We run compressed gas mains in several plants and need to know what each branch uses. We want a flanged thermal mass flowmeter with its own display.

1. Fit between two DN40 PN40 flanges to EN 1092-1, with 320 mm left between the gaskets. The mains are 48.3 x 2.6 mm pipe, level or rising. We can leave 20 pipe diameters straight upstream and 5 downstream.
2. Measure dry air, nitrogen, argon and carbon dioxide, from 10 to 500 kg/h of air, at up to 40 bar and -30 to 90 °C. Compressor oil may be present in traces.
3. Block no more than a fifth of the pipe's bore.
4. With the line vented, the sensing part must come out for cleaning while the meter stays in the pipe, and go back in the same position. If someone opens it under pressure, it must vent before anything lets go.
5. The display must be readable from any of the four sides, on level and rising pipes. It is turned on site, and once set must hold against a twist of 5 Nm.
6. Operators choose the gas at the meter. Passers-by must not be able to change it.
7. Supply is 24 V DC, with 5 W at most. We need 4 to 20 mA with HART, a pulse output and a status input, through two M20 x 1.5 entries for cables of 7 to 10 mm. Electricians must be able to wire it without touching the circuit.
8. It stands outdoors at -30 to 50 °C and is hosed down: IP67.
9. Installed, it may reach 300 mm above the pipe's axis and 120 mm to either side of it, whichever way it faces. One fitter lifts it: 7 kg at most.
10. A push of 200 N at the very top must not bend it.
11. We need 3,000 a year.

The designer's answer:

**What the brief loads**

Three loads size the metal. Gas at 40 bar acts on the pipe wall and tries to blow out whatever closes the opening for the sensing part. A push of 200 N at the top bends everything between transmitter and pipe. Gas at 90 °C beside air at 50 °C sends heat up to the electronics.

There are also two headings to keep apart. The sensors must always face the flow the same way, while the display must face the reader. One joint cannot do both.

**Two pins across the flow**

A thermal meter needs one sensor at gas temperature and one heated above it. I put each platinum film sensor in its own 4 mm pin, level with the pipe's axis. The pins could stand one behind the other, which would block only 7% of the bore, but the rear one would then sit in the other's wake. Side by side, at 3.5 mm either side of the axis, they block 2 x 4 x 27 mm out of 1,459 mm², or 15%. That is within a fifth.

The pins stand 200 mm from the inlet face and 120 mm from the outlet, so the longer leg adds to the straight run upstream. Each sensor is soldered in a copper spacer, so its heat has a short metal path to the sheath. Four wires per sensor keep lead resistance out of the reading.

**A probe that returns to its place**

A probe with its own thread would stop at any heading when tight. A compression sleeve on a plain stem would leave depth and heading to the fitter. I use a 24 degree metal cone, pulled down by a separate nut on an M26 x 1.5 thread. The cone sets height and centre. A 5 mm lug in a 5.2 mm slot, about 11 mm from the axis, sets the heading within half a degree each way. Turned wrongly, the probe stands 3 mm high and does not seal.

An O-ring in the cone seals at 19.3 mm diameter, so the nut holds 4 N/mm² x 292 mm² = 1.2 kN. Five turns are engaged. After 1.6 turns the O-ring has risen 2.4 mm to the cone's mouth and vents, with three turns still holding.

**Stem and bending**

The stem is 18 mm outside and 12 mm inside, turned in one piece with cone and collar so that no weld sits at the collar. The top of the cover is 176.5 mm above the collar: 200 N x 176.5 mm / 460 mm³ = 77 MPa. If the whole moment reached the O-ring groove, 16 mm across, it would give 135 MPa of bending. That is under the 170 MPa yield of 316L, but the nut's clamping force comes on top.

From collar to neck the steel resists heat at about 20 K/W (29 mm of 141 mm² and 18 mm of 191 mm², at 15 W/mK). A difference of 40 K therefore sends up about 2 W.

**The spool**

A one-piece casting would need a 320 mm core and a machined bore. Welding the spool from 48.3 x 2.6 mm pipe gives the same 43.1 mm bore as the mains. Hoop stress is 4 x 48.3 / (2 x 2.6) = 37 MPa.

The branch is the weak place. A plain boss would put its weld in the corner. An investment-cast boss with a 4 mm blend moves the weld out to plain pipe wall, where it is a butt weld. Weighing the pressurised area there against the metal that carries it gives 4 x (630/60 + 0.5) = 44 MPa.

The flanges are forged in 316Ti, then turned and drilled to the standard. The pipe runs into each and is welded at the mouth and at the back. Everything the gas touches is 316L, except the flanges and one HNBR O-ring that bears compressor oil.

**Turning the head without wringing the wires**

The housing slides over a neck adapter with its own O-ring. A radial M8 screw bears in a groove: tight, it holds the heading; loosened, it lets the head turn but not lift. Tightened to 4 Nm above the drag of its locking patch, it presses with about 2.5 kN, and greased friction of 0.1 on both sides gives about 9 Nm.

Free rotation would twist off the sensor wires, so a pin in the groove stops the turn at 325 degrees. On a level pipe all four sides are still reached. The wires run along the swivel's axis, and 118 mm of free length takes 162.5 degrees each way.

For rising pipes the display snaps onto four hooks at any quarter turn. Its socket is central, so one cable length serves all four.

**Behind the glass**

The housing and cover are die cast in aluminium A380 and powder coated. Casting forms the pillars, gland bosses and neck in one piece, and asks for draft and walls of about 4 mm. The cover screws on with M96 x 1.5 and seals on an O-ring clear of the thread. The keys sit behind it, so nobody changes the gas in passing.

The main board is the floor of the terminal space, with its circuit on the back. A moulded polycarbonate carrier clamps it, and a fence on the carrier parts the field wires from the plugs of sensors and display. The terminals' entries face the glands. A steel cover closes the space.

**Made and bought**

The union, stem, adapter, pin holder, sheaths and plugs are turned from 316L bar or tube, and the spacers from copper. Polycarbonate parts are injection moulded, flat metal parts are laser cut, and the display's insulating film is punched. Sensors, LCD, switches, terminals, glands, O-rings, screws, wire clip and bush are bought.

**Order of assembly**

1. Weld the spool and passivate it.
2. Build the pins, weld them into their holder and the holder to the stem. Slide on the nut, then weld on the neck adapter. The nut cannot go on later.
3. Pot the wires, push in the bush, fit the plug and press in the stop pin.
4. Seat the probe, tighten the nut and proof test.
5. Fit the housing midway between its stops and clip the harness with no twist in it.
6. Fit main board, carrier, terminal cover, display and glands, then the glazed cover. Calibrate.

**Check against the brief**

The model that follows has no second swivel. Whether it needs one is the open question under 5, and it cannot be released before that is settled.

1. Fit: met. 320 mm face to face; flanges 150 mm across, four 18 mm holes on 110 mm.
2. Flow range: to be tested by calibration in all four gases, behind 20 diameters of straight pipe and ahead of 5. Near the top the heater reaches its ceiling, about 2 W at 0.14 A, and I estimate that the temperature difference falls from 30 to about 24 K. The reading uses measured power and difference, so it should hold. At 40 bar carbon dioxide turns liquid below about 5 °C, which this meter cannot measure: how cold and at what pressure does yours run? Pressure: met, cool and hot. Pipe and branch carry 37 and 44 MPa, where 316L allows about 110 MPa at 100 °C. In 316L the flange class would fall to about 38 bar at 100 °C, so the flanges are forged in 316Ti (1.4571), which keeps the full 40 bar at 100 °C but costs more. Gas temperature: to be tested.
3. Blockage: met, 15%.
4. Removal and return: met. Venting first: met by geometry, with three turns left. The transmitter comes out with the probe, which needs about 80 mm of free height above the meter, slack in the field cables and a new O-ring each time. That reaches about 330 mm above the axis, past the 300 mm under 9: is the space free for this?
5. Display: met on level pipes, all four sides. Missed on rising pipes: there the head turns about a level axis, so the display faces left, right, up or down, but not straight out from the pipe. Quarter turns keep it upright to left and right. Bolted in a quarter turn round, the meter faces out but no longer left or right. Does a side chosen at installation do, or is a second swivel in the neck worth its height, its price and a stronger stem? If it took the 50 mm left under 9, the push would bring the O-ring groove to 135 x 235 / 185 = 171 MPa, just past yield. Holding 5 Nm: about 9 Nm on paper, to be tested.
6. Keys: not shown yet. A press in passing changes nothing, but the cover unscrews by hand and has no lock, so the menu must ask for a code, entered with the three keys, before it changes the gas. That firmware is not in the model yet. The cover must also come off for every change, which opens the seal outdoors. Whether you can accept that, or need keys that work through the glass, stays open.
7. Entries and cables: met; the glands take 6 to 12 mm. Signals: four two-pole terminals serve the supply, the current output with HART, the pulse output and the status input, but their circuits are not in the model and must be designed first. Power: estimated at 4 W, to be tested with the outputs. Wiring clear of the circuit: met. The main board has its circuit on the back. The display must be pulled off to reach the terminals, which would bare the back of its board, so a 0.25 mm polyester film covers that, open only at the plug and the screw heads. A bead of neutral silicone covers the socket's solder joints. The board stands 7.1 mm above the deck and the cable loop reaches 5.3 mm. Of the 1.8 mm between them, the film takes 1.25 mm where it lies over solder joints trimmed to 1 mm.
8. IP67 and outdoor temperature: to be tested. The O-rings of neck, cover and window are squeezed 19 to 25%.
9. Size: met, 250 mm above the axis and 97 mm to the side at the glands' worst heading. Mass: met, 5.9 kg, of which the flanges are about 3.7 kg.
10. Push: to be tested. Bending alone stays at 135 MPa or less in the stem, but the nut's clamping force adds to it at the cone, and the pipe wall round the branch is not worked out. Both sums, with the nut's torque, are due before release.
11. Volume: the processes suit 3,000 a year; not costed.

design.py (build123d, millimetres) builds the pieces and their assembly, and ends with product, the parts list, where each made piece names the folder of its shop programs. Its other words: bodies: what moves as one, the first standing still; joins: how the copies of a body hold; joints: a tree, each at 0 in the pose drawn; after: joints that move first; holds_by: the pair that keeps a setting, or hand, or load; stops: copies that meet at the end of a range; followers: pushed along until they touch; order: each copy with the way it comes from, and how far; show: about six seconds of the product at work; gas: the working gas of a hot-air engine; stands: false if it is held, hung or bolted down; mounted: what a wall, door or bench holds; comes_out: pulls right out; along: threaded on before the wire is fixed; yearly: how many are made in a year; spec: the ratings, loads, sizes and flows of such a product; harnesses: wires and cables with their ends, holds and runs, cut to length; fills: oil, gas, sand, potting or vacuum in a vessel, not drawn. Part 1 of 2:

FILE: design.py
"""Flanged thermal mass flowmeter, DN40 PN40, with a compact transmitter."""
from math import atan2, degrees, radians, tan

from build123d import *


UP = (Align.CENTER, Align.CENTER, Align.MIN)
DOWN = (Align.CENTER, Align.CENTER, Align.MAX)
EDGE, FINE_PITCH, CAST_STOCK = 0.5, 1.5, 0.5
PITCH = {3: 0.5, 4: 0.7, 8: 1.25, 20: FINE_PITCH}
CORD, GROOVE_W, NARROW_GROOVE_W = 2, 3, 2.6  # O-rings and their grooves

# Spool. Flanges to EN 1092-1 DN40 PN40, form B1
FLANGE_D, FLANGE_T, FACE_D, FACE_H, BOLT_CIRCLE, BOLT_D, BOLTS = 150, 18, 88, 3, 110, 18, 4
PIPE_D, PIPE_WALL, INLET, OUTLET, SEAM = 48.3, 2.6, 200, 120, 87
BORE, BEAD, MOUTH_CHAMFER = PIPE_D - 2 * PIPE_WALL, 3, 2.5
FLANGE_BORE, PIPE_SETBACK = 49, 3  # the pipe runs through the flange and is welded on both sides
END_L, TUBE_L = SEAM - PIPE_SETBACK, INLET + OUTLET - 2 * SEAM
BOSS_D, BOSS_TOP, BOSS_BLEND, SADDLE_D, SADDLE_GAP = 26.5, 32, 4, 36, 0.2
BOSS_BORE, LEDGE_AT = 21, 14  # the saddle stands on two ledges in the tube's wall

# Union. Heights that end in _AT are above the pipe's axis
UNION_AF, UNION_NECK, UNION_HEX, UNION_H, UNION_THREAD = 27, 14, 9, 36, 26
UNION_SPIGOT_D, UNION_SPIGOT_H, UNION_BORE, UNION_RELIEF_D = 20.5, 2, 16, 23.8
CONE_D, CONE_ANGLE, CONE_SOCKET_D, CONE_SOCKET_L = 20.3, 24, 18.2, 7.5  # ISO 8434-1 L18, bored through for the probe
CONE_L = (CONE_D - CONE_SOCKET_D) / 2 / tan(radians(CONE_ANGLE / 2))
CONE_GROOVE_D, CONE_SEAL_Z = 16, -2.4  # the O-ring leaves the cone, and vents, while the nut still holds by three turns
NUT_AF, NUT_HEX, NUT_H, NUT_CROWN_D, NUT_HOLE, NUT_TURNED = 30, 14, 17.5, 29.5, 18.5, 20
NUT_DEPTH, NUT_RELIEF_D = 13.5, 26.3
COLLAR_D, COLLAR_Z, COLLAR_H, ROOT_CHAMFER = 24, 1, 4, 0.8
LUG_W, LUG_H, LUG_BORE, LUG_SLOT_W, LUG_SLOT_X = 5, 4, 21.4, 5.2, 10.2  # keys the probe to the flow
CONE_AT, COLLAR_TOP = BOSS_TOP + UNION_H, COLLAR_Z + COLLAR_H
NUT_AT = CONE_AT + COLLAR_TOP - NUT_DEPTH

# Probe. Two pins stand side by side across the flow, their sensors level with the axis. The stem's z starts at the cone's mouth
STEM_D, STEM_SEAM_AT = 18, 102
STEM_BORE, SHANK_D, STEM_AT = 12, 15, 26
STEM_FOOT, STEM_TOP = STEM_AT - CONE_AT, STEM_SEAM_AT - CONE_AT
SPIGOT_D, SPIGOT_H = 11.9, 4  # centres and backs the weld at each end of the stem
HOLDER_H, SHEATH_HOLE, SHEATH_SUNK, PIN_Y = 4, 4.1, 6.5, (-3.5, 3.5)
SHEATH_D, SHEATH_BORE, SHEATH_SEAT_D, PLUG_D, PLUG_H = 4, 2.8, 3, 2.95, 1
SPACER_D, SPACER_L, SPACER_SLOT, SPACER_HOLE, SENSOR = 2.97, 7, (1.4, 1.6), 1, (1, 1.5, 4)
SPACER_LAND_D, SPACER_LAND_L = 3.01, 1.5
LEAD_Y, LEAD_L = (-0.4, 0.4), 10
TIP_AT, SHEATH_SEAT_L = -SPACER_L / 2 - PLUG_H, PLUG_H + SPACER_L + 0.3
SHEATH_L = STEM_AT - HOLDER_H + SHEATH_SUNK - TIP_AT

# Neck joint, put together with grease
NECK_AT, NECK_D, NECK_SCREW_D, NECK_SCREW_L, NECK_SCREW_Z, PAD_R, PAD_PROUD = 120, 53, 8, 12, 7.5, 8, 2
NECK_BORE, NECK_DEPTH, GUIDE_BORE, GUIDE_DEPTH, NECK_SEAT_D, NECK_LEAD = 39, 24, 41, 13, 44.5, 0.8
ADAPTER_H, ADAPTER_BORE, ADAPTER_FLARE, ADAPTER_RIM_D, ADAPTER_RIM_H, NECK_PLAY = 23, 9, 1.5, 44, 2, 0.1
ADAPTER_D, GUIDE_D, GUIDE_H = NECK_BORE - NECK_PLAY, GUIDE_BORE - NECK_PLAY, GUIDE_DEPTH - EDGE
TRACK_D, TRACK_W, NECK_GROOVE_D, NECK_GROOVE_Z, STOP_TURNED, HALF_SWING = 33, 6, 36, 16.5, 45, 162.5
SWIVEL = [STOP_TURNED - HALF_SWING, STOP_TURNED + HALF_SWING]  # the display can face all four ways
STOP_PIN_D, STOP_PIN_L, STOP_PIN_Y, STOP_PIN_HOLE, STOP_PIN_DEPTH = 5, 10, 10.2, 4.98, 7
STUB_L = NECK_AT - STEM_SEAM_AT

# Housing. Its z runs from the probe's axis toward the window, its y upward
HEAD_AT, BARREL_R, BACK_Z, BACK_CROWN, BARREL_DRAFT = 196.5, 46, -40, 3, 1.2
NECK_L = HEAD_AT - NECK_AT
WALL, SHOULDER_R, SHOULDER_Z, MOUTH_Z, COVER_THREAD = 4, 51, 34, 48, 96
LAND_D, LAND_H, COVER_GROOVE_D, RUN_OUT_W = 96.8, 1.2, 93.8, 2.5  # two plain lands wall the O-ring in, and the thread has its own run-out
COVER_GROOVE_Z = SHOULDER_Z + LAND_H
RUN_OUT_Z = COVER_GROOVE_Z + NARROW_GROOVE_W + LAND_H
GLAND_X, GLAND_Y, GLAND_Z, GLAND_BOSS_D, GLAND_THREAD, GLAND_TAP = -66, (-20, 20), 17, 27, 20, 12  # M20 x 1.5, EN 60423
PLATE_R, PLATE_SUNK, PLATE_W, PLATE_L, PLATE_T, PLATE_Z = 55, 2, 58, 62, 0.4, 2.5
POSTS, POST_D, POST_TAP, POST_DRAFT, WEB_T, WEB_SUNK = [(-8, -33), (-8, 33), (34, 0)], 7, 8.5, 1, 2.5, 3
EARTH_IN, EARTH_Z, EARTH_IN_D, EARTH_OUT, EARTH_D, EARTH_TAP = (-31, 0), 12, 8, (-36, -50), 9, 8.5

# Cover and window. The cover's z starts at the housing's shoulder
COVER_H, COVER_RIM_R, COVER_RIM_H, COVER_R, COVER_FRONT_R, WINDOW_D, BEZEL_D = 32.5, 53, 3, 52, 51, 77, 86
FLUTES, FLUTE_R, FLUTE_DEPTH, NOTCH_ANGLES, NOTCH_W, NOTCH_DEPTH = 36, 10, 0.6, (45, 135, 225, 315), 11, 2.5
SEAL_BORE, SEAL_L, COVER_THREAD_Z, COVER_ROOM_Z, LIP_Z = 97, 5.5, 15.5, 18.5, 28  # the O-ring is squeezed 19%
COVER_MOUTH_D, COVER_RELIEF_D, LIP_T = 98.2, 96.4, 1.2
# An O-ring centres the glass and seals on its ground edge; two foam gaskets cushion its faces
GLASS_D, GLASS_T, GLASS_BORE, GASKET_BORE, GASKET_T, GASKET_SET = 90, 5, 90.2, 80, 1.5, 1
GLASS_GROOVE_D, GLASS_LEAD = 93.2, 0.55  # 20% of squeeze; the lead-in starts inside the seated O-ring
RING_D, RING_BORE, RING_T, RING_GAP, RING_EYE, RING_GROOVE_W = 91.4, 83, 0.8, 14, 1.6, 0.9
GLASS_Z = LIP_Z - GASKET_SET - GLASS_T
RING_Z, GLASS_SEAL_Z = GLASS_Z - GASKET_SET - RING_T, GLASS_Z + GLASS_T / 2
GLASS_EDGE = [(GLASS_D / 2 - GLASS_LEAD, 0), (GLASS_D / 2, 1), (GLASS_D / 2, GLASS_T - 1), (GLASS_D / 2 - GLASS_LEAD, GLASS_T)]
RING_EYES = [(42.5, -10), (42.5, 10)]  # for pliers

# Electronics. The main board is the floor of the terminal compartment: its plugs face the front, its circuit the back
PLASTIC, MAIN_T, MAIN_D, MAIN_Z, DECK_Z, DECK_R, DECK_T, LEG_D, LEG_HOLE = 2, 2, 83, 9, 35, 43, 2.5, 13.5, 3.4
POST_Z, LEG_L = MAIN_Z - MAIN_T, DECK_Z - MAIN_Z
HATCH_R, HATCH_X, HATCH_W, FENCE_OFF, FENCE_END, SKIRT_T, SKIRT_H = 36, 12.5, 50, 1, -21, 1.6, 5
LID_R, LID_X, LID_W, LID_T, LID_SCREW, LID_PEG, LID_HOLE = 38, 21.5, 55, 0.8, (17.5, 17), (17.5, -17), 3.3
HOOK_W, HOOK_WINDOW_R, CATCH_R, CATCH_Z, HOOK_ANGLES = 8, 37.5, 39.5, 15.8, (45, 135, 225, 315)
BARB_R, BARB_Z, HOOK_H = 39.7, 16.85, 18.7
TERMINALS, SENSOR_PLUG, DISPLAY_PLUG = [(-9, y) for y in (-16.5, -5.5, 5.5, 16.5)], (9, -32.5), (21, 0)
CASE_R, CASE_H, LCD_X, LCD_VIEW = 41, 17, 2, (28, 64)
CASE_LEAD, CASE_LEAD_H, GRIP_R, GRIP_T, GRIP_ARC, GRIP_ANGLES = 1.4, 2.5, 46.5, 1.5, 30, (90, 270)
KEY_X, KEY_Y, KEY_W = -22.5, (16, 0, -16), 12
FOIL_D, FOIL_T, FOIL_KEY_GAP = 78, 0.15, 0.6
LCD_BODY, KEY_RIM, KEY_PLAY, KEY_TRAVEL, SWITCH_H = (31, 67, 5.5), 1.6, 0.4, 0.3, 4.3
DISPLAY_D, DISPLAY_T, DISPLAY_SCREWS, DISPLAY_HOLE = 77, 1.6, [(-19.5, -28), (-19.5, 28), (27, -18), (27, 18)], 2.4
DISPLAY_Z = CASE_H - PLASTIC - KEY_PLAY - KEY_RIM - SWITCH_H
INSULATOR_D, INSULATOR_T, INSULATOR_GAP, INSULATOR_GAP_X, INSULATOR_HOLE = 76, 0.25, (26, 22, 2), -3, 5

# Sensor harness. It twists along the swivel's axis, between a bush on the stem's potting and a clip behind the main board
BREAKOUT_AT, BUSH_AT, BUSH_D, BUSH_BORE, BUSH_L = 55, STEM_SEAM_AT - SPIGOT_H, 8.2, 2.8, 8
BUSH_RIB_D, BUSH_RIB_W, BUSH_RIB_Z = 9.6, 1.6, (1.5, 4, 6.5)
CLIP_D, CLIP_W, CLIP_T, CLIP_REACH, CLIP_HOLE, CLIP_Y, CLIP_POST_Z = 3, 7, 1, 7, 3.4, 22, -6
CLIP_PILLAR, CLIP_CHEEK_H, CLIP_PLAY = (11.5, 6), 1.5, 0.2  # two cheeks on the pillar keep the clip from turning
CLIP_POST, CLIP_Z = (CLIP_REACH, CLIP_Y), CLIP_POST_Z + CLIP_T + CLIP_D / 2
HARNESS_NOTCH, HARNESS_NOTCH_R = (SENSOR_PLUG[0], -40.5), 3.5
SENSOR_BOW = (0, -10, -8)  # the slack for the twist lies away from the board
SENSOR_LOOP = [(10, 36, -4), (20, 24, -8), (20, -5, -16), (14, -30, -13), (*HARNESS_NOTCH, 2)]  # slack to draw the main board forward
SENSOR_TURN = [(*HARNESS_NOTCH, 22), (SENSOR_PLUG[0], -36, 26), (*SENSOR_PLUG, 22)]  # over the board's edge

# Display harness. It rises through the deck, is tied to it, and lies in a loop behind the display
DECK_SLOT, DECK_SLOT_ROUND, LID_SETBACK = (9, 17, 2), 0.6, 1.5
TIE, TIE_BRIDGE, TIE_SLOT, DISPLAY_BUNDLE_D = (26, -12.5), 3.5, (1.6, 3.2, 0.5), 3.6  # for a tie 2.5 wide
TIE_SEAT, TIE_SUNK = (9.5, 16, 2), 1  # keeps the tie's head clear of the display
DISPLAY_RISE, DISPLAY_LOOP_Z = [(22, 2, 28), (23, -3, 36)], DECK_Z + 3.5
DISPLAY_LOOP = [(19, -25), (0, -30), (-21, -22), (-30, -7), (-25, 4), (-15, 2)]  # slack to lift the display out and turn it


def profile(*points):
    """A closed outline of (radius, height) points in the XZ plane."""
    with BuildSketch(Plane.XZ) as section:
        with BuildLine():
            Polyline(*points, close=True)
        make_face()
    return section.sketch


def tube(outside, bore, length):
    with BuildPart() as part:
        Cylinder(outside / 2, length, align=UP)
        Hole(bore / 2)
    return part.part


def hexagon(flats, z0, z1):
    """A hexagon with its corners chamfered at 30 degrees."""
    r, drop = flats / 2 - 0.25, 3 * tan(radians(30))
    with BuildPart() as part:
        with BuildSketch(Plane.XY.offset(z0)):
            RegularPolygon(flats / 2, 6, major_radius=False)
        extrude(amount=z1 - z0)
        revolve(profile((0, z0), (r, z0), (r + 3, z0 + drop), (r + 3, z1 - drop), (r, z1), (0, z1)), Axis.Z, mode=Mode.INTERSECT)
    return part.part


def segment(radius, x, width):
    """The middle of a disc, as wide as width and left of x."""
    with BuildSketch() as outline:
        Circle(radius)
        with Locations((x, 0)):
            Rectangle(2 * radius, width, align=(Align.MAX, Align.CENTER), mode=Mode.INTERSECT)
        fillet(outline.vertices(), 3)
    return outline.sketch


def make_flange():
    """A plate flange. The lips at its mouth and back are fused into the inner and the outer weld."""
    r, s = FLANGE_D / 2, FLANGE_BORE / 2
    with BuildPart() as flange:
        revolve(profile((0, 0), (FACE_D / 2 - 1, 0), (FACE_D / 2, 1), (FACE_D / 2, FACE_H), (r, FACE_H), (r, FLANGE_T),
                        (s + BEAD, FLANGE_T), (s + EDGE, FLANGE_T + BEAD), (0, FLANGE_T + BEAD)), Axis.Z)
        chamfer(flange.edges().filter_by(GeomType.CIRCLE).group_by(SortBy.RADIUS)[-1], EDGE)
        with Locations(-Plane.XY):
            CounterSinkHole(BORE / 2, BORE / 2 + MOUTH_CHAMFER, counter_sink_angle=90)
        with Locations((0, 0, PIPE_SETBACK)):
            Cylinder(s, FLANGE_T, align=UP, mode=Mode.SUBTRACT)
        with PolarLocations(BOLT_CIRCLE / 2, BOLTS, 45):
            Hole(BOLT_D / 2)
    return flange.part


def make_pipe_end():
    return tube(PIPE_D, BORE, END_L)


def make_measuring_tube():
    with BuildPart() as pipe:
        with BuildSketch(Plane.YZ.offset(SEAM - INLET)):
            Circle(PIPE_D / 2)
            Circle(BORE / 2, mode=Mode.SUBTRACT)
        extrude(amount=TUBE_L)
        with Locations((0, 0, LEDGE_AT)):
            Cylinder(SADDLE_D / 2, PIPE_D, align=UP, mode=Mode.SUBTRACT)
    return pipe.part


def make_branch_boss():
    """A blended saddle, let into the tube's wall and butt welded."""
    with BuildPart() as boss:
        Cylinder(PIPE_D / 2, 2 * SADDLE_D, rotation=(0, 90, 0))
        Cylinder(BOSS_D / 2, BOSS_TOP, align=UP)
        fillet(boss.edges(Select.NEW), BOSS_BLEND)
        with Locations((0, 0, LEDGE_AT)):
            Cylinder(SADDLE_D / 2 - SADDLE_GAP, BOSS_TOP, align=UP, mode=Mode.INTERSECT)
        Cylinder(BORE / 2, 2 * SADDLE_D, rotation=(0, 90, 0), mode=Mode.SUBTRACT)
        Hole(BOSS_BORE / 2)
    return boss.part


def make_union_body():
    top, r = UNION_NECK + UNION_HEX, UNION_THREAD / 2
    with BuildPart() as union:
        Cylinder(UNION_SPIGOT_D / 2, UNION_SPIGOT_H, align=DOWN)
        Cylinder(BOSS_D / 2, UNION_NECK, align=UP)
        add(hexagon(UNION_AF, UNION_NECK, top), rotation=(0, 0, 30))
        revolve(profile((0, top), (UNION_RELIEF_D / 2, top), (UNION_RELIEF_D / 2, top + GROOVE_W), (r, top + GROOVE_W),
                        (r, UNION_H - 1), (r - 1, UNION_H), (0, UNION_H)), Axis.Z)
        with BuildSketch(Plane.XY.offset(UNION_H)):
            Circle(COLLAR_D / 2)
            Circle(LUG_BORE / 2, mode=Mode.SUBTRACT)
            Rectangle(COLLAR_D, LUG_W, align=(Align.MIN, Align.CENTER), mode=Mode.INTERSECT)
        extrude(amount=LUG_H)
        with Locations((0, 0, UNION_H)):
            CounterBoreHole(UNION_BORE / 2, CONE_SOCKET_D / 2, CONE_SOCKET_L)
            Cone(CONE_SOCKET_D / 2, CONE_D / 2, CONE_L, align=DOWN, mode=Mode.SUBTRACT)
    return union.part


def make_union_nut():
    r, relief = UNION_THREAD / 2, NUT_DEPTH - GROOVE_W
    with BuildPart() as nut:
        add(hexagon(NUT_AF, 0, NUT_HEX))
        with Locations((0, 0, NUT_HEX)):
            Cylinder(NUT_CROWN_D / 2, NUT_H - NUT_HEX, align=UP)
        chamfer(nut.edges().sort_by(Axis.Z)[-1], EDGE)
        revolve(profile((0, 0), (r, 0), (r, relief), (NUT_RELIEF_D / 2, relief), (NUT_RELIEF_D / 2, NUT_DEPTH),
                        (NUT_HOLE / 2 + 1, NUT_DEPTH), (NUT_HOLE / 2, NUT_DEPTH + 1), (NUT_HOLE / 2, NUT_H), (0, NUT_H)),
                Axis.Z, mode=Mode.SUBTRACT)
    return nut.part


def make_stem():
    """Turned in one piece with its sealing cone and the collar that the nut bears on."""
    r, shank, cone, collar = STEM_D / 2, SHANK_D / 2, CONE_D / 2, COLLAR_D / 2
    with BuildPart() as stem:
        revolve(profile((0, STEM_FOOT), (shank, STEM_FOOT), (shank, -CONE_L), (CONE_SOCKET_D / 2, -CONE_L), (cone, 0), (cone, COLLAR_Z),
                        (collar, COLLAR_Z), (collar, COLLAR_TOP), (r + ROOT_CHAMFER, COLLAR_TOP), (r, COLLAR_TOP + ROOT_CHAMFER),
                        (r, STEM_TOP), (0, STEM_TOP)), Axis.Z)
        Hole(STEM_BORE / 2)
        with Locations((0, 0, CONE_SEAL_Z - NARROW_GROOVE_W / 2)):
            add(tube(COLLAR_D, CONE_GROOVE_D, NARROW_GROOVE_W), mode=Mode.SUBTRACT)
        with Locations((LUG_SLOT_X, 0, COLLAR_Z)):
            Box(collar, LUG_SLOT_W, COLLAR_H, align=(Align.MIN, Align.CENTER, Align.MIN), mode=Mode.SUBTRACT)
    return stem.part


def make_sensor_holder():
    """The sheaths bottom in its counterbores, which sets the sensors' depth."""
    with BuildPart() as holder:
        Cylinder(SHANK_D / 2, HOLDER_H, align=DOWN)
        chamfer(holder.edges().sort_by(Axis.Z)[0], EDGE)
        Cylinder(SPIGOT_D / 2, SPIGOT_H, align=UP)
        with Locations([Location((0, y, -HOLDER_H), (180, 0, 0)) for y in PIN_Y]):
            CounterBoreHole(SHEATH_BORE / 2, SHEATH_HOLE / 2, SHEATH_SUNK)
        chamfer(holder.faces().sort_by(Axis.Z)[-1].inner_wires().edges(), EDGE)  # the wires leave over no square edge
    return holder.part


def make_pin_sheath():
    with BuildPart() as sheath:
        add(tube(SHEATH_D, SHEATH_BORE, SHEATH_L))
        Cylinder(SHEATH_SEAT_D / 2, SHEATH_SEAT_L, align=UP, mode=Mode.SUBTRACT)
    return sheath.part


def make_tip_plug():
    with BuildPart() as plug:
        Cylinder(SHEATH_D / 2, PLUG_H, align=DOWN)
        Cylinder(PLUG_D / 2, PLUG_H, align=UP)
    return plug.part


def make_spacer():
    """The cross hole takes the pin that holds the sensor down while it is soldered."""
    with BuildPart() as spacer:
        Cylinder(SPACER_D / 2, SPACER_L)
        chamfer(spacer.edges().sort_by(Axis.Z)[-1], 0.2)
        with Locations((0, 0, -SPACER_L / 2)):  # only this land, below the sensor, is a press fit; conductive filler beds the rest
            Cylinder(SPACER_LAND_D / 2, SPACER_LAND_L, align=UP)
        Box(*SPACER_SLOT, SPACER_L, mode=Mode.SUBTRACT)
        with Locations(Plane.YZ):
            Cylinder(SPACER_HOLE / 2, SPACER_D, align=UP, mode=Mode.SUBTRACT)
    return spacer.part


def make_neck_adapter():
    r, stub = ADAPTER_D / 2, STEM_D / 2
    with BuildPart() as adapter:
        revolve(profile((0, -STUB_L), (stub, -STUB_L), (stub, -ROOT_CHAMFER), (stub + ROOT_CHAMFER, 0),
                        (ADAPTER_RIM_D / 2, 0), (ADAPTER_RIM_D / 2, ADAPTER_RIM_H), (GUIDE_D / 2, ADAPTER_RIM_H),
                        (GUIDE_D / 2, GUIDE_H), (r, GUIDE_H), (r, ADAPTER_H - 1.5), (r - EDGE, ADAPTER_H), (0, ADAPTER_H)), Axis.Z)
        with Locations((0, 0, -STUB_L)):
            Cylinder(SPIGOT_D / 2, SPIGOT_H, align=DOWN)
        Hole(ADAPTER_BORE / 2)
        chamfer(adapter.edges().group_by(Axis.Z)[-1].sort_by(SortBy.RADIUS)[0], ADAPTER_FLARE)  # spares the harness
        with Locations((0, 0, NECK_SCREW_Z - TRACK_W / 2)):
            add(tube(NECK_D, TRACK_D, TRACK_W), mode=Mode.SUBTRACT)
        with Locations((0, 0, NECK_GROOVE_Z)):
            add(tube(NECK_D, NECK_GROOVE_D, GROOVE_W), mode=Mode.SUBTRACT)
        with Locations(Location((0, TRACK_D / 2, NECK_SCREW_Z), (-90, 0, 0))):
            Hole(STOP_PIN_HOLE / 2, STOP_PIN_DEPTH)
    return adapter.part


PLATE_SEAT = Pos(BARREL_R - PLATE_SUNK, 0, BACK_Z) * Rot(0, BARREL_DRAFT, 0) * Pos(-PLATE_R, 0, 0)
NECK_FACE = Location((0, -NECK_L, 0), (-90, 0, 0))
GLAND_FACES = [Location((GLAND_X, y, GLAND_Z), (0, -90, 0)) for y in GLAND_Y]
EARTH_FACES = [Pos(*EARTH_IN, EARTH_Z), Location((*EARTH_OUT, 0), (0, -90, 0))]
PILLARS = [*[(*at, POST_Z, POST_D) for at in POSTS], (*EARTH_IN, EARTH_Z, EARTH_IN_D)]
POST_TOPS = [*[(*at, POST_Z) for at in POSTS], (*CLIP_POST, CLIP_POST_Z)]


def drafted(d, length, angle):
    """A round that is d across at z = 0 and widens downward."""
    with BuildPart() as part:
        Cone(d / 2 + length * tan(radians(angle)), d / 2, length, align=DOWN)
    return part.part


def tapped(d, depth):
    """A tapped hole below z = 0, drilled three pitches deeper."""
    with BuildPart() as hole:
        Cylinder(d / 2, depth, align=DOWN)
        Cylinder((d - PITCH[d]) / 2, depth + 3 * PITCH[d], align=DOWN)
    return hole.part


def barrel(r, back, front):
    with BuildPart() as part:
        with BuildSketch(Plane.XZ):
            with BuildLine():
                TangentArc((0, back - BACK_CROWN), (r, back), tangent=(1, 0))
                Polyline((r, back), (r + (front - back) * tan(radians(BARREL_DRAFT)), front), (0, front), (0, back - BACK_CROWN))
            make_face()
        revolve(axis=Axis.Z)
    return Rot(0, 0, 90) * part.part


def housing_room():
    with BuildPart() as room:
        add(barrel(BARREL_R - WALL, BACK_Z + WALL - 1, MOUTH_Z + 1))
        fillet(room.edges().filter_by(lambda e: e.is_closed).sort_by(Axis.Z)[-2], 2)
    return room.part


def housing_core():
    """The room, less the webs that tie the pillars to the wall."""
    with BuildPart() as core:
        add(housing_room())
        for x, y, top in (*POST_TOPS, (*EARTH_IN, EARTH_Z)):
            with BuildSketch(Location((x, y, top - WEB_SUNK), (0, 0, degrees(atan2(y, x))))):
                Rectangle(BARREL_R / 2, WEB_T, align=(Align.MIN, Align.CENTER))
            extrude(amount=BACK_Z - top, taper=-POST_DRAFT, mode=Mode.SUBTRACT)
            fillet(core.edges(Select.NEW), 1.2)
    return core.part


def neck_core():
    return NECK_FACE * Pos(0, 0, -CAST_STOCK) * Rot(180, 0, 0) * drafted(NECK_BORE + 0.2, 45, -1.5)


def housing_casting():
    ledge, mouth, spigot = SHOULDER_Z + CAST_STOCK, MOUTH_Z + CAST_STOCK, COVER_THREAD / 2 + CAST_STOCK
    with BuildPart() as casting:
        add(barrel(BARREL_R, BACK_Z, MOUTH_Z))
        with Locations(PLATE_SEAT * Rot(0, 0, 180)):  # the flatter side carries the nameplate
            Cylinder(PLATE_R, 200, mode=Mode.INTERSECT)
        fillet(casting.faces().sort_by(Axis.Z)[0].edges().filter_by_position(Axis.Z, BACK_Z - 1, 0), 2)
        with Locations(NECK_FACE * Pos(0, 0, -CAST_STOCK)):
            Cylinder(NECK_D / 2, NECK_L - 20, align=UP)
        fillet(casting.edges(Select.NEW), 3)
        with Locations([face * Pos(0, 0, CAST_STOCK) for face in GLAND_FACES]):
            add(drafted(GLAND_BOSS_D, 45, 1.5))
        fillet(casting.edges(Select.NEW), 1.5)
        revolve(profile((0, ledge - 9), (BARREL_R - 1, ledge - 9), (SHOULDER_R, ledge - 3), (SHOULDER_R, ledge),
                        (spigot + 0.4, ledge), (spigot, mouth), (0, mouth)), Axis.Z)
        with BuildSketch(Plane.XY.offset(NECK_D / 2 + PAD_PROUD - PAD_R)) as pad:  # round the set screw
            with Locations((0, -NECK_L - CAST_STOCK)):
                Rectangle(PAD_R, 18, align=Align.MIN)
            fillet(pad.vertices().group_by(Axis.X)[-1].sort_by(Axis.Y)[-1], PAD_R - 1)
        revolve(axis=Axis((0, 0, NECK_D / 2 + PAD_PROUD - PAD_R), (0, 1, 0)))
        with Locations(EARTH_FACES[1]):
            add(drafted(EARTH_D, 16, 2))
        fillet(casting.edges(Select.NEW), 1)
        add([housing_core(), neck_core()], mode=Mode.SUBTRACT)
        with Locations([face * Pos(0, 0, CAST_STOCK) for face in GLAND_FACES]):
            add(drafted(GLAND_THREAD - 2, 42, -1.5), mode=Mode.SUBTRACT)
        for x, y, top, d in PILLARS:
            with Locations((x, y, top)):
                add(drafted(d, top - BACK_Z, POST_DRAFT))
            fillet(casting.edges(Select.NEW), 1)
        with BuildSketch(Pos(*CLIP_POST, CLIP_POST_Z + CLIP_CHEEK_H)):
            SlotOverall(*CLIP_PILLAR, rotation=90)
        extrude(amount=BACK_Z - CLIP_POST_Z - CLIP_CHEEK_H, taper=-POST_DRAFT)
        fillet(casting.edges(Select.NEW), 1)
        with BuildSketch(Pos(*CLIP_POST, CLIP_POST_Z)):
            Rectangle(2 * CLIP_REACH, CLIP_W + CLIP_PLAY)
        extrude(amount=CLIP_CHEEK_H, taper=-3, mode=Mode.SUBTRACT)
        with Locations(EARTH_FACES):
            add(drafted(3, 9, -2), mode=Mode.SUBTRACT)
    return casting.part


def make_housing():
    r, bore = COVER_THREAD / 2, NECK_BORE / 2
    with BuildPart() as housing:
        add(housing_casting())
        revolve(profile((0, MOUTH_Z), (r - 1, MOUTH_Z), (r, MOUTH_Z - 1), (r, RUN_OUT_Z), (LAND_D / 2, RUN_OUT_Z), (LAND_D / 2, SHOULDER_Z),
                        (COVER_R, SHOULDER_Z), (COVER_R, MOUTH_Z + 1), (0, MOUTH_Z + 1)), Axis.Z, mode=Mode.SUBTRACT)
        for z, width in ((COVER_GROOVE_Z, NARROW_GROOVE_W), (RUN_OUT_Z, RUN_OUT_W)):
            with Locations((0, 0, z)):
                add(tube(2 * SHOULDER_R, COVER_GROOVE_D, width), mode=Mode.SUBTRACT)
        with Locations(NECK_FACE):
            Cylinder(NECK_D, 1, align=DOWN, mode=Mode.SUBTRACT)
            Cylinder(NECK_SEAT_D / 2, ADAPTER_RIM_H, align=UP, mode=Mode.SUBTRACT)
            Cylinder(bore, NECK_DEPTH, align=UP, mode=Mode.SUBTRACT)
            Cylinder(GUIDE_BORE / 2, GUIDE_DEPTH, align=UP, mode=Mode.SUBTRACT)
            with Locations((0, 0, GUIDE_DEPTH)):  # leads the O-ring in
                Cone(bore + NECK_LEAD, bore, NECK_LEAD / tan(radians(30)), align=UP, mode=Mode.SUBTRACT)
        with Locations((0, NECK_SCREW_Z - NECK_L)):
            Cylinder(NECK_SCREW_D / 2, NECK_D, align=UP, mode=Mode.SUBTRACT)
        with Locations(GLAND_FACES):
            Cylinder(GLAND_BOSS_D / 2 + 1, 1, align=UP, mode=Mode.SUBTRACT)
            add(tapped(GLAND_THREAD, GLAND_TAP), mode=Mode.SUBTRACT)
        with Locations(EARTH_FACES):
            add(tapped(4, EARTH_TAP), mode=Mode.SUBTRACT)
        with Locations(POST_TOPS):
            add(tapped(3, POST_TAP), mode=Mode.SUBTRACT)
    return housing.part


def make_nameplate():
    angle = degrees(PLATE_W / (PLATE_R + PLATE_T / 2))
    with BuildPart() as plate:
        with BuildSketch(Plane.XZ.rotated((0, 0, -angle / 2))):
            with Locations((PLATE_R, 0)):
                Rectangle(PLATE_T, PLATE_L, align=Align.MIN)
        revolve(axis=Axis.Z, revolution_arc=angle)
    return plate.part


def cover_outside():
    """The cover's skin as cast: rim, fluted skirt, bezel, and notches for a bar."""
    lean = degrees((COVER_R - COVER_FRONT_R) / (COVER_H - COVER_RIM_H))
    with BuildPart() as skin:
        revolve(profile((0, 0), (COVER_RIM_R, 0), (COVER_RIM_R - 0.2, COVER_RIM_H), (COVER_R, COVER_RIM_H + 0.5), (COVER_FRONT_R, COVER_H),
                        (BEZEL_D / 2, COVER_H), (WINDOW_D / 2, LIP_Z + LIP_T), (0, LIP_Z + LIP_T)), Axis.Z)
        fillet(skin.edges().filter_by(GeomType.CIRCLE).group_by(Axis.Z)[-1].sort_by(SortBy.RADIUS)[-1], 2)
        with PolarLocations(COVER_R + FLUTE_R - FLUTE_DEPTH, FLUTES):
            with Locations(Location((0, 0, COVER_RIM_H + 2), (0, -lean, 0))):
                Cylinder(FLUTE_R, COVER_H, align=UP, mode=Mode.SUBTRACT)
        with BuildSketch(*[Plane.YZ.rotated((0, 0, angle)) for angle in NOTCH_ANGLES]) as notch:
            with Locations((0, COVER_H - NOTCH_DEPTH)):
                Trapezoid(NOTCH_W + 4, NOTCH_DEPTH + 1, 120, align=(Align.CENTER, Align.MIN))
            fillet(notch.vertices().group_by(Axis.Y)[0], 1)
        extrude(amount=COVER_RIM_R, mode=Mode.SUBTRACT)
    return skin.part


def make_cover():
    seal, thread, relief, seat = SEAL_BORE / 2, COVER_THREAD / 2, COVER_RELIEF_D / 2, GLASS_BORE / 2
    with BuildPart() as cover:
        add(cover_outside())
        revolve(profile((0, 0), (COVER_MOUTH_D / 2, 0), (seal, LAND_H), (seal, SEAL_L), (thread, SEAL_L), (thread, COVER_THREAD_Z), (relief, COVER_THREAD_Z),
                        (relief, COVER_ROOM_Z), (seat, COVER_ROOM_Z), (seat, LIP_Z), (0, LIP_Z)), Axis.Z, mode=Mode.SUBTRACT)
        with Locations((0, 0, RING_Z)):
            Cylinder(RING_D / 2, RING_GROOVE_W, align=UP, mode=Mode.SUBTRACT)
        with Locations((0, 0, GLASS_SEAL_Z)):
            Cylinder(GLASS_GROOVE_D / 2, NARROW_GROOVE_W, mode=Mode.SUBTRACT)
        Hole(WINDOW_D / 2)
    return cover.part


def make_window():
    with BuildPart() as glass:
        revolve(profile((0, 0), *GLASS_EDGE, (0, GLASS_T)), Axis.Z)
    return glass.part


def make_window_gasket():
    return tube(GLASS_D, GASKET_BORE, GASKET_T)


def make_retaining_ring():
    with BuildPart() as ring:
        add(tube(RING_D, RING_BORE, RING_T))
        Box(RING_D, RING_GAP, RING_T, align=(Align.MIN, Align.CENTER, Align.MIN), mode=Mode.SUBTRACT)
        with Locations(RING_EYES):
            Hole(RING_EYE / 2)
    return ring.part


def hook_strip(*points):
    """A radial section, as wide as a snap hook and drafted on both flanks."""
    with BuildPart() as strip:
        extrude(profile(*points), HOOK_W, both=True)
        with BuildSketch(Plane.XY.offset(-DECK_T)):
            Rectangle(3 * DECK_R, HOOK_W)
        extrude(amount=2 * CASE_H, taper=1, mode=Mode.INTERSECT)
    return [Rot(0, 0, angle) * strip.part for angle in HOOK_ANGLES]


def hook_windows():
    """The room under each barb, open through the deck. The barb's underside is a ramp of 45 degrees, so the display pulls off."""
    return hook_strip((HOOK_WINDOW_R, -DECK_T), (CASE_R + 0.3, -DECK_T), (CASE_R, BARB_Z - CASE_R + BARB_R), (BARB_R, BARB_Z), (HOOK_WINDOW_R + 1, BARB_Z))


def make_carrier():
    """Three hollow legs clamp the main board, and a fence down to it walls the terminals in. Four hooks take the display in steps of 90 degrees."""
    with BuildPart() as carrier:
        add(drafted(2 * DECK_R, DECK_T, 1))
        with Locations(POSTS):
            add(drafted(LEG_D, LEG_L, -1))
        with BuildSketch(Plane.XY.offset(-DECK_T)):
            with Locations((HATCH_X - DECK_R, 0)):
                for off, mode in ((FENCE_OFF + PLASTIC, Mode.ADD), (FENCE_OFF, Mode.SUBTRACT)):
                    RectangleRounded(2 * (DECK_R + off), HATCH_W + 2 * off, 3 + off, mode=mode)
            split(bisect_by=Plane.YZ.offset(FENCE_END))
        extrude(amount=DECK_T + 0.3 - LEG_L, taper=0.55)
        fillet([e for w in carrier.faces().filter_by(Plane.XY).sort_by(Axis.Z)[-2].inner_wires() for e in w.edges()], 0.5)
        revolve(profile((DECK_R - SKIRT_T, -DECK_T), (DECK_R, -DECK_T), (DECK_R - 0.1, -DECK_T - SKIRT_H),
                        (DECK_R - SKIRT_T + 0.1, -DECK_T - SKIRT_H)), Axis.Z)  # stiffens the rim under the hooks
        with Locations(POSTS):
            add(drafted(LEG_D - 2 * PLASTIC, LEG_L - PLASTIC, -1), mode=Mode.SUBTRACT)
            Hole(LEG_HOLE / 2)
        with Locations(LID_SCREW):
            add(drafted(6.4, 10, -1))
            Hole(1.2)
        with Locations(LID_PEG):
            Cylinder(1.5, 2, align=UP)
        add(hook_strip((BARB_R, 0), (DECK_R - 0.2, 0), (DECK_R - 0.7, HOOK_H), (DECK_R - 1.2, HOOK_H), (BARB_R, BARB_Z + 0.3)))
        add(hook_windows(), mode=Mode.SUBTRACT)
        with BuildSketch(), Locations(TIE):
            RectangleRounded(*TIE_SEAT)
        extrude(amount=-TIE_SUNK, taper=45, mode=Mode.SUBTRACT)
        with BuildSketch():
            add(segment(HATCH_R, HATCH_X, HATCH_W))
            with Locations(TIE), GridLocations(TIE_BRIDGE + TIE_SLOT[0], 0, 2, 1):
                RectangleRounded(*TIE_SLOT)
        extrude(amount=-DECK_T, mode=Mode.SUBTRACT)
        with BuildSketch(), Locations(DISPLAY_PLUG):  # passes the display's plug
            RectangleRounded(*DECK_SLOT)
        slot = extrude(amount=-DECK_T, mode=Mode.SUBTRACT)
        fillet([e for e in carrier.edges(Select.LAST) if slot.is_inside(e @ 0.5) and (e @ 0.5).Z > -TIE_SUNK - 0.1], DECK_SLOT_ROUND)
    return carrier.part


def make_terminal_cover():
    with BuildPart() as lid:
        with BuildSketch():
            add(segment(LID_R, LID_X, LID_W))
            with Locations(DISPLAY_PLUG):  # its cut edge stands back from the harness
                RectangleRounded(DECK_SLOT[0] + 2 * LID_SETBACK, DECK_SLOT[1] + 2 * LID_SETBACK, DECK_SLOT[2] + LID_SETBACK, mode=Mode.SUBTRACT)
        extrude(amount=LID_T)
        with Locations(LID_SCREW, LID_PEG):
            Hole(LID_HOLE / 2)
    return lid.part


def make_main_board():
    with BuildPart() as board:
        with BuildSketch():
            Circle(MAIN_D / 2)
            SlotCenterPoint((-MAIN_D / 2, 0), EARTH_IN, EARTH_IN_D + 4, mode=Mode.SUBTRACT)
            with Locations(HARNESS_NOTCH):
                Circle(HARNESS_NOTCH_R, mode=Mode.SUBTRACT)
            with Locations(POSTS):
                Circle(1.6, mode=Mode.SUBTRACT)
        extrude(amount=MAIN_T)
    return board.part


def make_display_board():
    with BuildPart() as board:
        Cylinder(DISPLAY_D / 2, DISPLAY_T, align=UP)
        with Locations(DISPLAY_SCREWS):
            Hole(DISPLAY_HOLE / 2)
    return board.part


def make_display_insulator():
    """It covers the back of the display board, and is open at the plug and round the screws' heads."""
    with BuildPart() as film:
        with BuildSketch():
            Circle(INSULATOR_D / 2)
            with Locations((INSULATOR_GAP_X, 0)):
                RectangleRounded(*INSULATOR_GAP, mode=Mode.SUBTRACT)
            with Locations(DISPLAY_SCREWS):
                Circle(INSULATOR_HOLE / 2, mode=Mode.SUBTRACT)
        extrude(amount=INSULATOR_T)
    return film.part


def grip_arcs(*points):
    """A radial section, swept along each of the display's two finger ledges."""
    with BuildPart() as arc:
        revolve(profile(*points), Axis.Z, GRIP_ARC)
    return [Rot(0, 0, angle - GRIP_ARC / 2) * arc.part for angle in GRIP_ANGLES]


def make_display_case():
    """Its tapered foot leads it in between the hooks; two ledges over the housing's mouth pull it out."""
    ceiling, inside, ledge, lean = CASE_H - PLASTIC, CASE_R - PLASTIC, CASE_H - GRIP_T, 0.3
    with BuildPart() as case:
        revolve(profile((0, ceiling), (inside - lean, ceiling), (inside, 0), (CASE_R - CASE_LEAD, 0), (CASE_R, CASE_LEAD_H),
                        (CASE_R - lean, CASE_H), (0, CASE_H)), Axis.Z)
        fillet(case.edges().filter_by(GeomType.CIRCLE).group_by(Axis.Z)[-2], 0.6)
        add(grip_arcs((CASE_R - 1, CASE_LEAD_H), (CASE_R, CASE_LEAD_H), (CASE_R + lean, ledge), (GRIP_R, ledge), (GRIP_R, CASE_H), (CASE_R - 1, CASE_H)))
        with Locations([(*at, DISPLAY_Z) for at in DISPLAY_SCREWS]):
            Cone(2.3, 2.4, ceiling - DISPLAY_Z, align=UP)
            fillet(case.edges(Select.LAST).filter_by(GeomType.CIRCLE).group_by(Axis.Z)[-1], 0.5)
            Cone(0.9, 0.82, ceiling - DISPLAY_Z + 0.6, align=UP, mode=Mode.SUBTRACT)
        with BuildSketch(Plane.XY.offset(ceiling)):
            with Locations((LCD_X, 0)):
                RectangleRounded(LCD_VIEW[0] + 0.6, LCD_VIEW[1] + 0.6, 0.5)
            with Locations([(KEY_X, y) for y in KEY_Y]):
                RectangleRounded(KEY_W + 0.5, KEY_W + 0.5, 1.25)
        extrude(amount=PLASTIC, mode=Mode.SUBTRACT)
        with Locations([Rot(0, 0, angle) * Pos(CATCH_R, 0, CATCH_Z) for angle in HOOK_ANGLES]):
            Box(PLASTIC, HOOK_W, PLASTIC, align=(Align.MIN, Align.CENTER, Align.MIN), mode=Mode.SUBTRACT)
    return case.part


def make_display_foil():
    """It covers the display's face and the LCD. The keys stand free in it, kept in by their rims."""
    with BuildPart() as foil:
        with BuildSketch():
            Circle(FOIL_D / 2)
            with Locations([(KEY_X, y) for y in KEY_Y]):
                RectangleRounded(KEY_W + 2 * FOIL_KEY_GAP, KEY_W + 2 * FOIL_KEY_GAP, 1 + FOIL_KEY_GAP, mode=Mode.SUBTRACT)
        extrude(amount=FOIL_T)
    return foil.part


def make_key():
    with BuildPart() as key:
        with BuildSketch():
            RectangleRounded(KEY_W + 2, KEY_W + 2, 2)
        extrude(amount=KEY_RIM)
        with BuildSketch(Plane.XY.offset(KEY_RIM)):
            RectangleRounded(KEY_W, KEY_W, 1)
        extrude(amount=KEY_PLAY + PLASTIC, taper=1)
        with BuildSketch():
            RectangleRounded(KEY_W - 3, KEY_W - 3, 1)
        extrude(amount=PLASTIC, taper=2, mode=Mode.SUBTRACT)
        Cone(1.1, 1.2, PLASTIC, align=UP)  # bears on the switch
        fillet(key.edges().filter_by_position(Axis.Z, PLASTIC - 0.1, PLASTIC + 0.1), 0.4)
    return key.part


# Bought parts
def make_gland():
    with BuildPart() as gland:
        with Locations((0, 0, -9)):
            Cylinder(GLAND_THREAD / 2, 22, align=UP)
        Cylinder(13, 1.5, align=UP)
        add(hexagon(24, 1.5, 6))
        with BuildPart() as cap:
            with Locations((0, 0, 11)):
                Cylinder(13.3, 16, align=UP)
            fillet(cap.edges().sort_by(Axis.Z)[-1], 5)
            with BuildSketch(Plane.XY.offset(14)):
                Circle(15)
                RegularPolygon(12, 6, major_radius=False, mode=Mode.SUBTRACT)
            extrude(amount=15, mode=Mode.SUBTRACT)
        Hole(6)
        with Locations((0, 0, 16)):  # its rubber insert, stopped until a cable is fitted
            Cylinder(6, 9, align=UP)
    return gland.part


def make_neck_screw():
    with BuildPart() as screw:
        revolve(profile((0, 0), (3.4, 0), (4, -0.6), (4, -7.6), (2.75, -8), (2.75, -NECK_SCREW_L), (0, -NECK_SCREW_L)), Axis.Z)
        with BuildSketch():
            RegularPolygon(2, 6, major_radius=False)
        extrude(amount=-4, mode=Mode.SUBTRACT)
    return screw.part


def make_pan_screw(d, length, head_d, head_h):
    with BuildPart() as screw:
        Cylinder(head_d / 2, head_h, align=UP)
        fillet(screw.edges().sort_by(Axis.Z)[-1], head_h / 2)
        Cylinder(d / 2, length, align=DOWN)
        with BuildSketch(Plane.XY.offset(head_h)):
            Rectangle(d, d / 4)
            Rectangle(d / 4, d)
        extrude(amount=-0.6 * head_h, mode=Mode.SUBTRACT)
    return screw.part


def make_o_ring(bore):
    with BuildPart() as ring:
        Torus((bore + CORD) / 2, CORD / 2)
    return ring.part


def make_pin(d, length):
    with BuildPart() as pin:
        Cylinder(d / 2, length, align=UP)
        chamfer(pin.edges().filter_by(GeomType.CIRCLE), d / 10)
    return pin.part


def make_sensor():
    with BuildPart() as chip:
        Box(*SENSOR)
        with Locations([(0, y) for y in LEAD_Y]):
            Cylinder(0.125, LEAD_L, align=UP)
    return chip.part


def make_harness_bush():
    with BuildPart() as bush:
        add(tube(BUSH_D, BUSH_BORE, BUSH_L))
        with Locations([(0, 0, z) for z in BUSH_RIB_Z]):
            Torus((BUSH_RIB_D - BUSH_RIB_W) / 2, BUSH_RIB_W / 2)
    return bush.part


def make_harness_clip():
    """A P-clip, closed. Its screw stands on the origin and its eye lies along y."""
    eye = CLIP_D / 2 + CLIP_T
    with BuildPart() as clip:
        with BuildSketch(Plane.XZ):
            with Locations((-CLIP_REACH, 0)):
                Rectangle(CLIP_REACH + CLIP_W / 2 + CLIP_T, 2 * CLIP_T, align=Align.MIN)
            with Locations((-CLIP_REACH, eye)):
                Circle(eye)
                Circle(CLIP_D / 2, mode=Mode.SUBTRACT)
        extrude(amount=CLIP_W / 2, both=True)
        Hole(CLIP_HOLE / 2)
    return clip.part


def make_lcd():
    with BuildPart() as lcd:
        Box(*LCD_BODY, align=UP)
        Box(*LCD_VIEW, LCD_BODY[2] + 2, align=UP)
    return lcd.part


def make_switch():
    with BuildPart() as switch:
        Box(6, 6, 3.5, align=UP)
        with Locations((0, 0, SWITCH_H - 2 - KEY_TRAVEL)):
            Cylinder(1.8, 2, align=UP, mode=Mode.SUBTRACT)
    return switch.part


def make_terminal():
    """A plug in its header. The screws face the front and the wire entries the glands."""
    with BuildPart() as terminal:
        Box(7.3, 9, 9.2, align=UP)
        with Locations((0, 0, 9.2)):
            Box(10.4, 8.4, 12.5, align=UP)
        with GridLocations(0, 3.81, 1, 2):
            with Locations(Pos(0, 0, 21.7), Location((-5.2, 0, 13), (0, -90, 0))):
                Hole(1.4, 5)
    return terminal.part

PIPE_Z = FLANGE_D / 2
HEAD_Z = PIPE_Z + HEAD_AT
SENSOR_X = (SENSOR[0] - SPACER_SLOT[0]) / 2

if __name__ == "__main__":
    pipe = Pos(0, 0, PIPE_Z)
    head = Location((0, 0, HEAD_Z), (90, 0, 0))
    neck, front, deck = pipe * Pos(0, 0, NECK_AT), head * Pos(0, 0, SHOULDER_Z), head * Pos(0, 0, DECK_Z)
    panel, clip = deck * Pos(0, 0, DISPLAY_Z), head * Pos(*CLIP_POST, CLIP_POST_Z)
    pins = [pipe * Pos(0, y) for y in PIN_Y]
    keys = [panel * Pos(KEY_X, y) for y in KEY_Y]
    flange, pipe_end, gasket = make_flange(), make_pipe_end(), make_window_gasket()
    assembly = Compound(children=[
        pipe * make_measuring_tube(),  # Measuring tube-1
        pipe * Location((PIPE_SETBACK - INLET, 0, 0), (0, 90, 0)) * pipe_end,  # Pipe end-1
        pipe * Location((OUTLET - PIPE_SETBACK, 0, 0), (0, -90, 0)) * pipe_end,  # Pipe end-2
        pipe * Location((-INLET, 0, 0), (0, 90, 0)) * flange,  # Flange-1
        pipe * Location((OUTLET, 0, 0), (0, -90, 0)) * flange,  # Flange-2
        pipe * make_branch_boss(),  # Branch boss-1
        pipe * Pos(0, 0, BOSS_TOP) * make_union_body(),  # Union body-1
        pipe * Pos(0, 0, CONE_AT + CONE_SEAL_Z) * make_o_ring(CONE_GROOVE_D),  # Process seal-1
        pipe * Pos(0, 0, NUT_AT) * Rot(0, 0, NUT_TURNED) * make_union_nut(),  # Union nut-1
        pipe * Pos(0, 0, CONE_AT) * make_stem(),  # Stem-1
        pipe * Pos(0, 0, STEM_AT) * make_sensor_holder(),  # Sensor holder-1
        *[at * Pos(0, 0, TIP_AT) * make_pin_sheath() for at in pins],  # Pin sheath
        *[at * Pos(0, 0, TIP_AT) * make_tip_plug() for at in pins],  # Tip plug
        *[at * make_spacer() for at in pins],  # Spacer
        *[at * Pos(SENSOR_X, 0) * make_sensor() for at in pins],  # Sensor
        neck * Rot(0, 0, STOP_TURNED) * make_neck_adapter(),  # Neck adapter-1
        neck * Rot(0, 0, STOP_TURNED) * Location((0, STOP_PIN_Y, NECK_SCREW_Z), (-90, 0, 0)) * make_pin(STOP_PIN_D, STOP_PIN_L),  # Stop pin-1
        pipe * Pos(0, 0, BUSH_AT) * make_harness_bush(),  # Harness bush-1
        neck * Pos(0, 0, NECK_GROOVE_Z + GROOVE_W / 2) * make_o_ring(NECK_GROOVE_D),  # Neck seal-1
        neck * Location((0, -TRACK_D / 2 - NECK_SCREW_L, NECK_SCREW_Z), (90, 0, 0)) * make_neck_screw(),  # Neck screw-1
        head * make_housing(),  # Housing-1
        head * PLATE_SEAT * Pos(0, 0, PLATE_Z) * make_nameplate(),  # Nameplate-1
        *[head * face * Rot(0, 0, 30) * make_gland() for face in GLAND_FACES],  # Cable gland
        *[head * face * tube(9, 4.3, 0.8) for face in EARTH_FACES],  # Earth washer
        *[head * face * Pos(0, 0, 0.8) * tube(9, 4.3, 0.5) for face in EARTH_FACES],  # Earth spring washer
        *[head * face * Pos(0, 0, 1.3) * make_pan_screw(4, 8, 8, 3.1) for face in EARTH_FACES],  # Earth screw
        clip * make_harness_clip(),  # Harness clip-1
        clip * Pos(0, 0, 2 * CLIP_T) * tube(7, 3.2, 0.5),  # Clip spring washer-1
        clip * Pos(0, 0, 2 * CLIP_T + 0.5) * make_pan_screw(3, 10, 5.6, 2.4),  # Clip screw-1
        head * Pos(0, 0, POST_Z) * make_main_board(),  # Main board-1
        *[head * Pos(*at, MAIN_Z) * make_terminal() for at in TERMINALS],  # Terminal
        deck * make_carrier(),  # Carrier-1
        *[head * Pos(*at, MAIN_Z + PLASTIC) * tube(7, 3.2, 0.5) for at in POSTS],  # Carrier spring washer
        *[head * Pos(*at, MAIN_Z + PLASTIC + 0.5) * make_pan_screw(3, 10, 5.6, 2.4) for at in POSTS],  # Carrier screw
        deck * make_terminal_cover(),  # Terminal cover-1
        deck * Pos(*LID_SCREW, LID_T) * make_pan_screw(2.9, 9.5, 5.5, 2.4),  # Terminal cover screw-1
        deck * make_display_case(),  # Display case-1
        deck * Pos(0, 0, CASE_H) * make_display_foil(),  # Display foil-1
        panel * Pos(0, 0, -DISPLAY_T) * make_display_board(),  # Display board-1
        panel * Pos(0, 0, -DISPLAY_T - INSULATOR_T) * make_display_insulator(),  # Display insulator-1
        panel * Pos(LCD_X, 0) * make_lcd(),  # LCD-1
        *[at * make_switch() for at in keys],  # Switch
        *[at * Pos(0, 0, SWITCH_H - 2) * make_pin(3.5, 2) for at in keys],  # Switch plunger
        *[at * Pos(0, 0, SWITCH_H) * make_key() for at in keys],  # Key
        *[panel * Location((*at, -DISPLAY_T), (180, 0, 0)) * make_pan_screw(2.2, 8, 4.2, 1.8) for at in DISPLAY_SCREWS],  # Display screw
        front * Pos(0, 0, LAND_H + NARROW_GROOVE_W / 2) * make_o_ring(COVER_GROOVE_D),  # Cover seal-1
        front * make_cover(),  # Cover-1
        front * Pos(0, 0, GLASS_SEAL_Z) * make_o_ring(GLASS_D),  # Window seal-1
        front * Pos(0, 0, GLASS_Z) * make_window(),  # Window-1
        *[front * Pos(0, 0, z - (GASKET_T + GASKET_SET) / 2) * gasket for z in (LIP_Z, GLASS_Z)],  # Window gasket
        front * Pos(0, 0, RING_Z) * make_retaining_ring(),  # Retaining ring-1
    ])


def in_head(x, y, z):
    """A point of the housing in the product's frame."""
    return [x, -z, HEAD_Z + y]


def copies(name, count):
    return [f"{name}-{n + 1}" for n in range(count)]


def put(names, way, travel):
    return {"put": [names] if isinstance(names, str) else names, "from": way, "travel": travel}


def made(folder, material="stainless steel 316L", finish="stainless steel", **more):
    return {"folder": folder, "material": material, "finish": finish, **more}


def thread(male, d, z0, z1, pitch=FINE_PITCH):
    return [{"male": male, "d": d, "pitch": pitch, "from": [0, 0, z0], "to": [0, 0, z1]}]


def sensor_end(n):
    """The sensor comes with two wires welded to the tip of each lead, and sleeved there."""
    y, z = PIN_Y[n - 1], PIPE_Z + LEAD_L
    return {"on": f"Sensor-{n}", "by": "lead", "at": [SENSOR_X, y, z], "out": ABOVE,
            "pins": {lead: [SENSOR_X, y + side, z] for lead, side in zip("AB", LEAD_Y)}}


LEFT, RIGHT, FRONT, BEHIND, BELOW, ABOVE = [-1, 0, 0], [1, 0, 0], [0, -1, 0], [0, 1, 0], [0, 0, -1], [0, 0, 1]
KEY_NAMES = {1: "minus", 2: "plus", 3: "enter"}
COVER_OFF = 360 * 16
SENSOR_WIRES = [  # from pin 1: net, sensor's lead, colour to IEC 60751, amps. Each lead has a wire for its current and one for its voltage
    ("HEAT", "heated.A", "red", 0.14), ("HEAT_HI>HEAT", "heated.A", "red", 0.001),
    ("HEAT_LO>SHUNT", "heated.B", "white", 0.001), ("SHUNT", "heated.B", "white", 0.14),
    ("GAS", "gas.A", "red", 0.001), ("GAS_HI>GAS", "gas.A", "red", 0.001),
    ("GAS_LO>REF", "gas.B", "white", 0.001), ("REF", "gas.B", "white", 0.001)]
DISPLAY_WIRES = [  # pin to like pin, from 1: net, colour, amps
    ("+3V3", "red", 0.1), ("GND", "black", 0.1), ("SCK", "yellow", 0.001), ("MOSI", "green", 0.001), ("CS", "blue", 0.001),
    ("DC", "violet", 0.001), ("RESET", "white", 0.001), ("KEY1", "brown", 0.001), ("KEY2", "orange", 0.001), ("KEY3", "grey", 0.001)]
SWITCH = "tactile switch 6 x 6 x 4.3, 1.6 N, 12 V 50 mA"

product = {
    "name": "Flanged thermal mass flowmeter DN40",
    "yearly": 3000,
    "pieces": {
        "Flange": made("flange", "stainless steel 316Ti"),  # 1.4571
        "Pipe end": made("pipe_end"),
        "Measuring tube": made("measuring_tube"),
        "Branch boss": made("branch_boss"),
        "Union body": made("union_body", threads=thread(True, UNION_THREAD, UNION_H, UNION_NECK + UNION_HEX + GROOVE_W)),
        "Union nut": made("union_nut", threads=thread(False, UNION_THREAD, 0, NUT_DEPTH - GROOVE_W)),  # its thread is silvered
        "Stem": made("stem"),
        "Sensor holder": made("sensor_holder"),
        "Pin sheath": made("pin_sheath"),
        "Tip plug": made("tip_plug"),
        "Spacer": made("spacer", "copper", "copper"),
        "Neck adapter": made("neck_adapter"),
        "Housing": made("housing", "aluminium A380", "#0a8fdc paint", threads=thread(True, COVER_THREAD, MOUTH_Z, RUN_OUT_Z + RUN_OUT_W)),
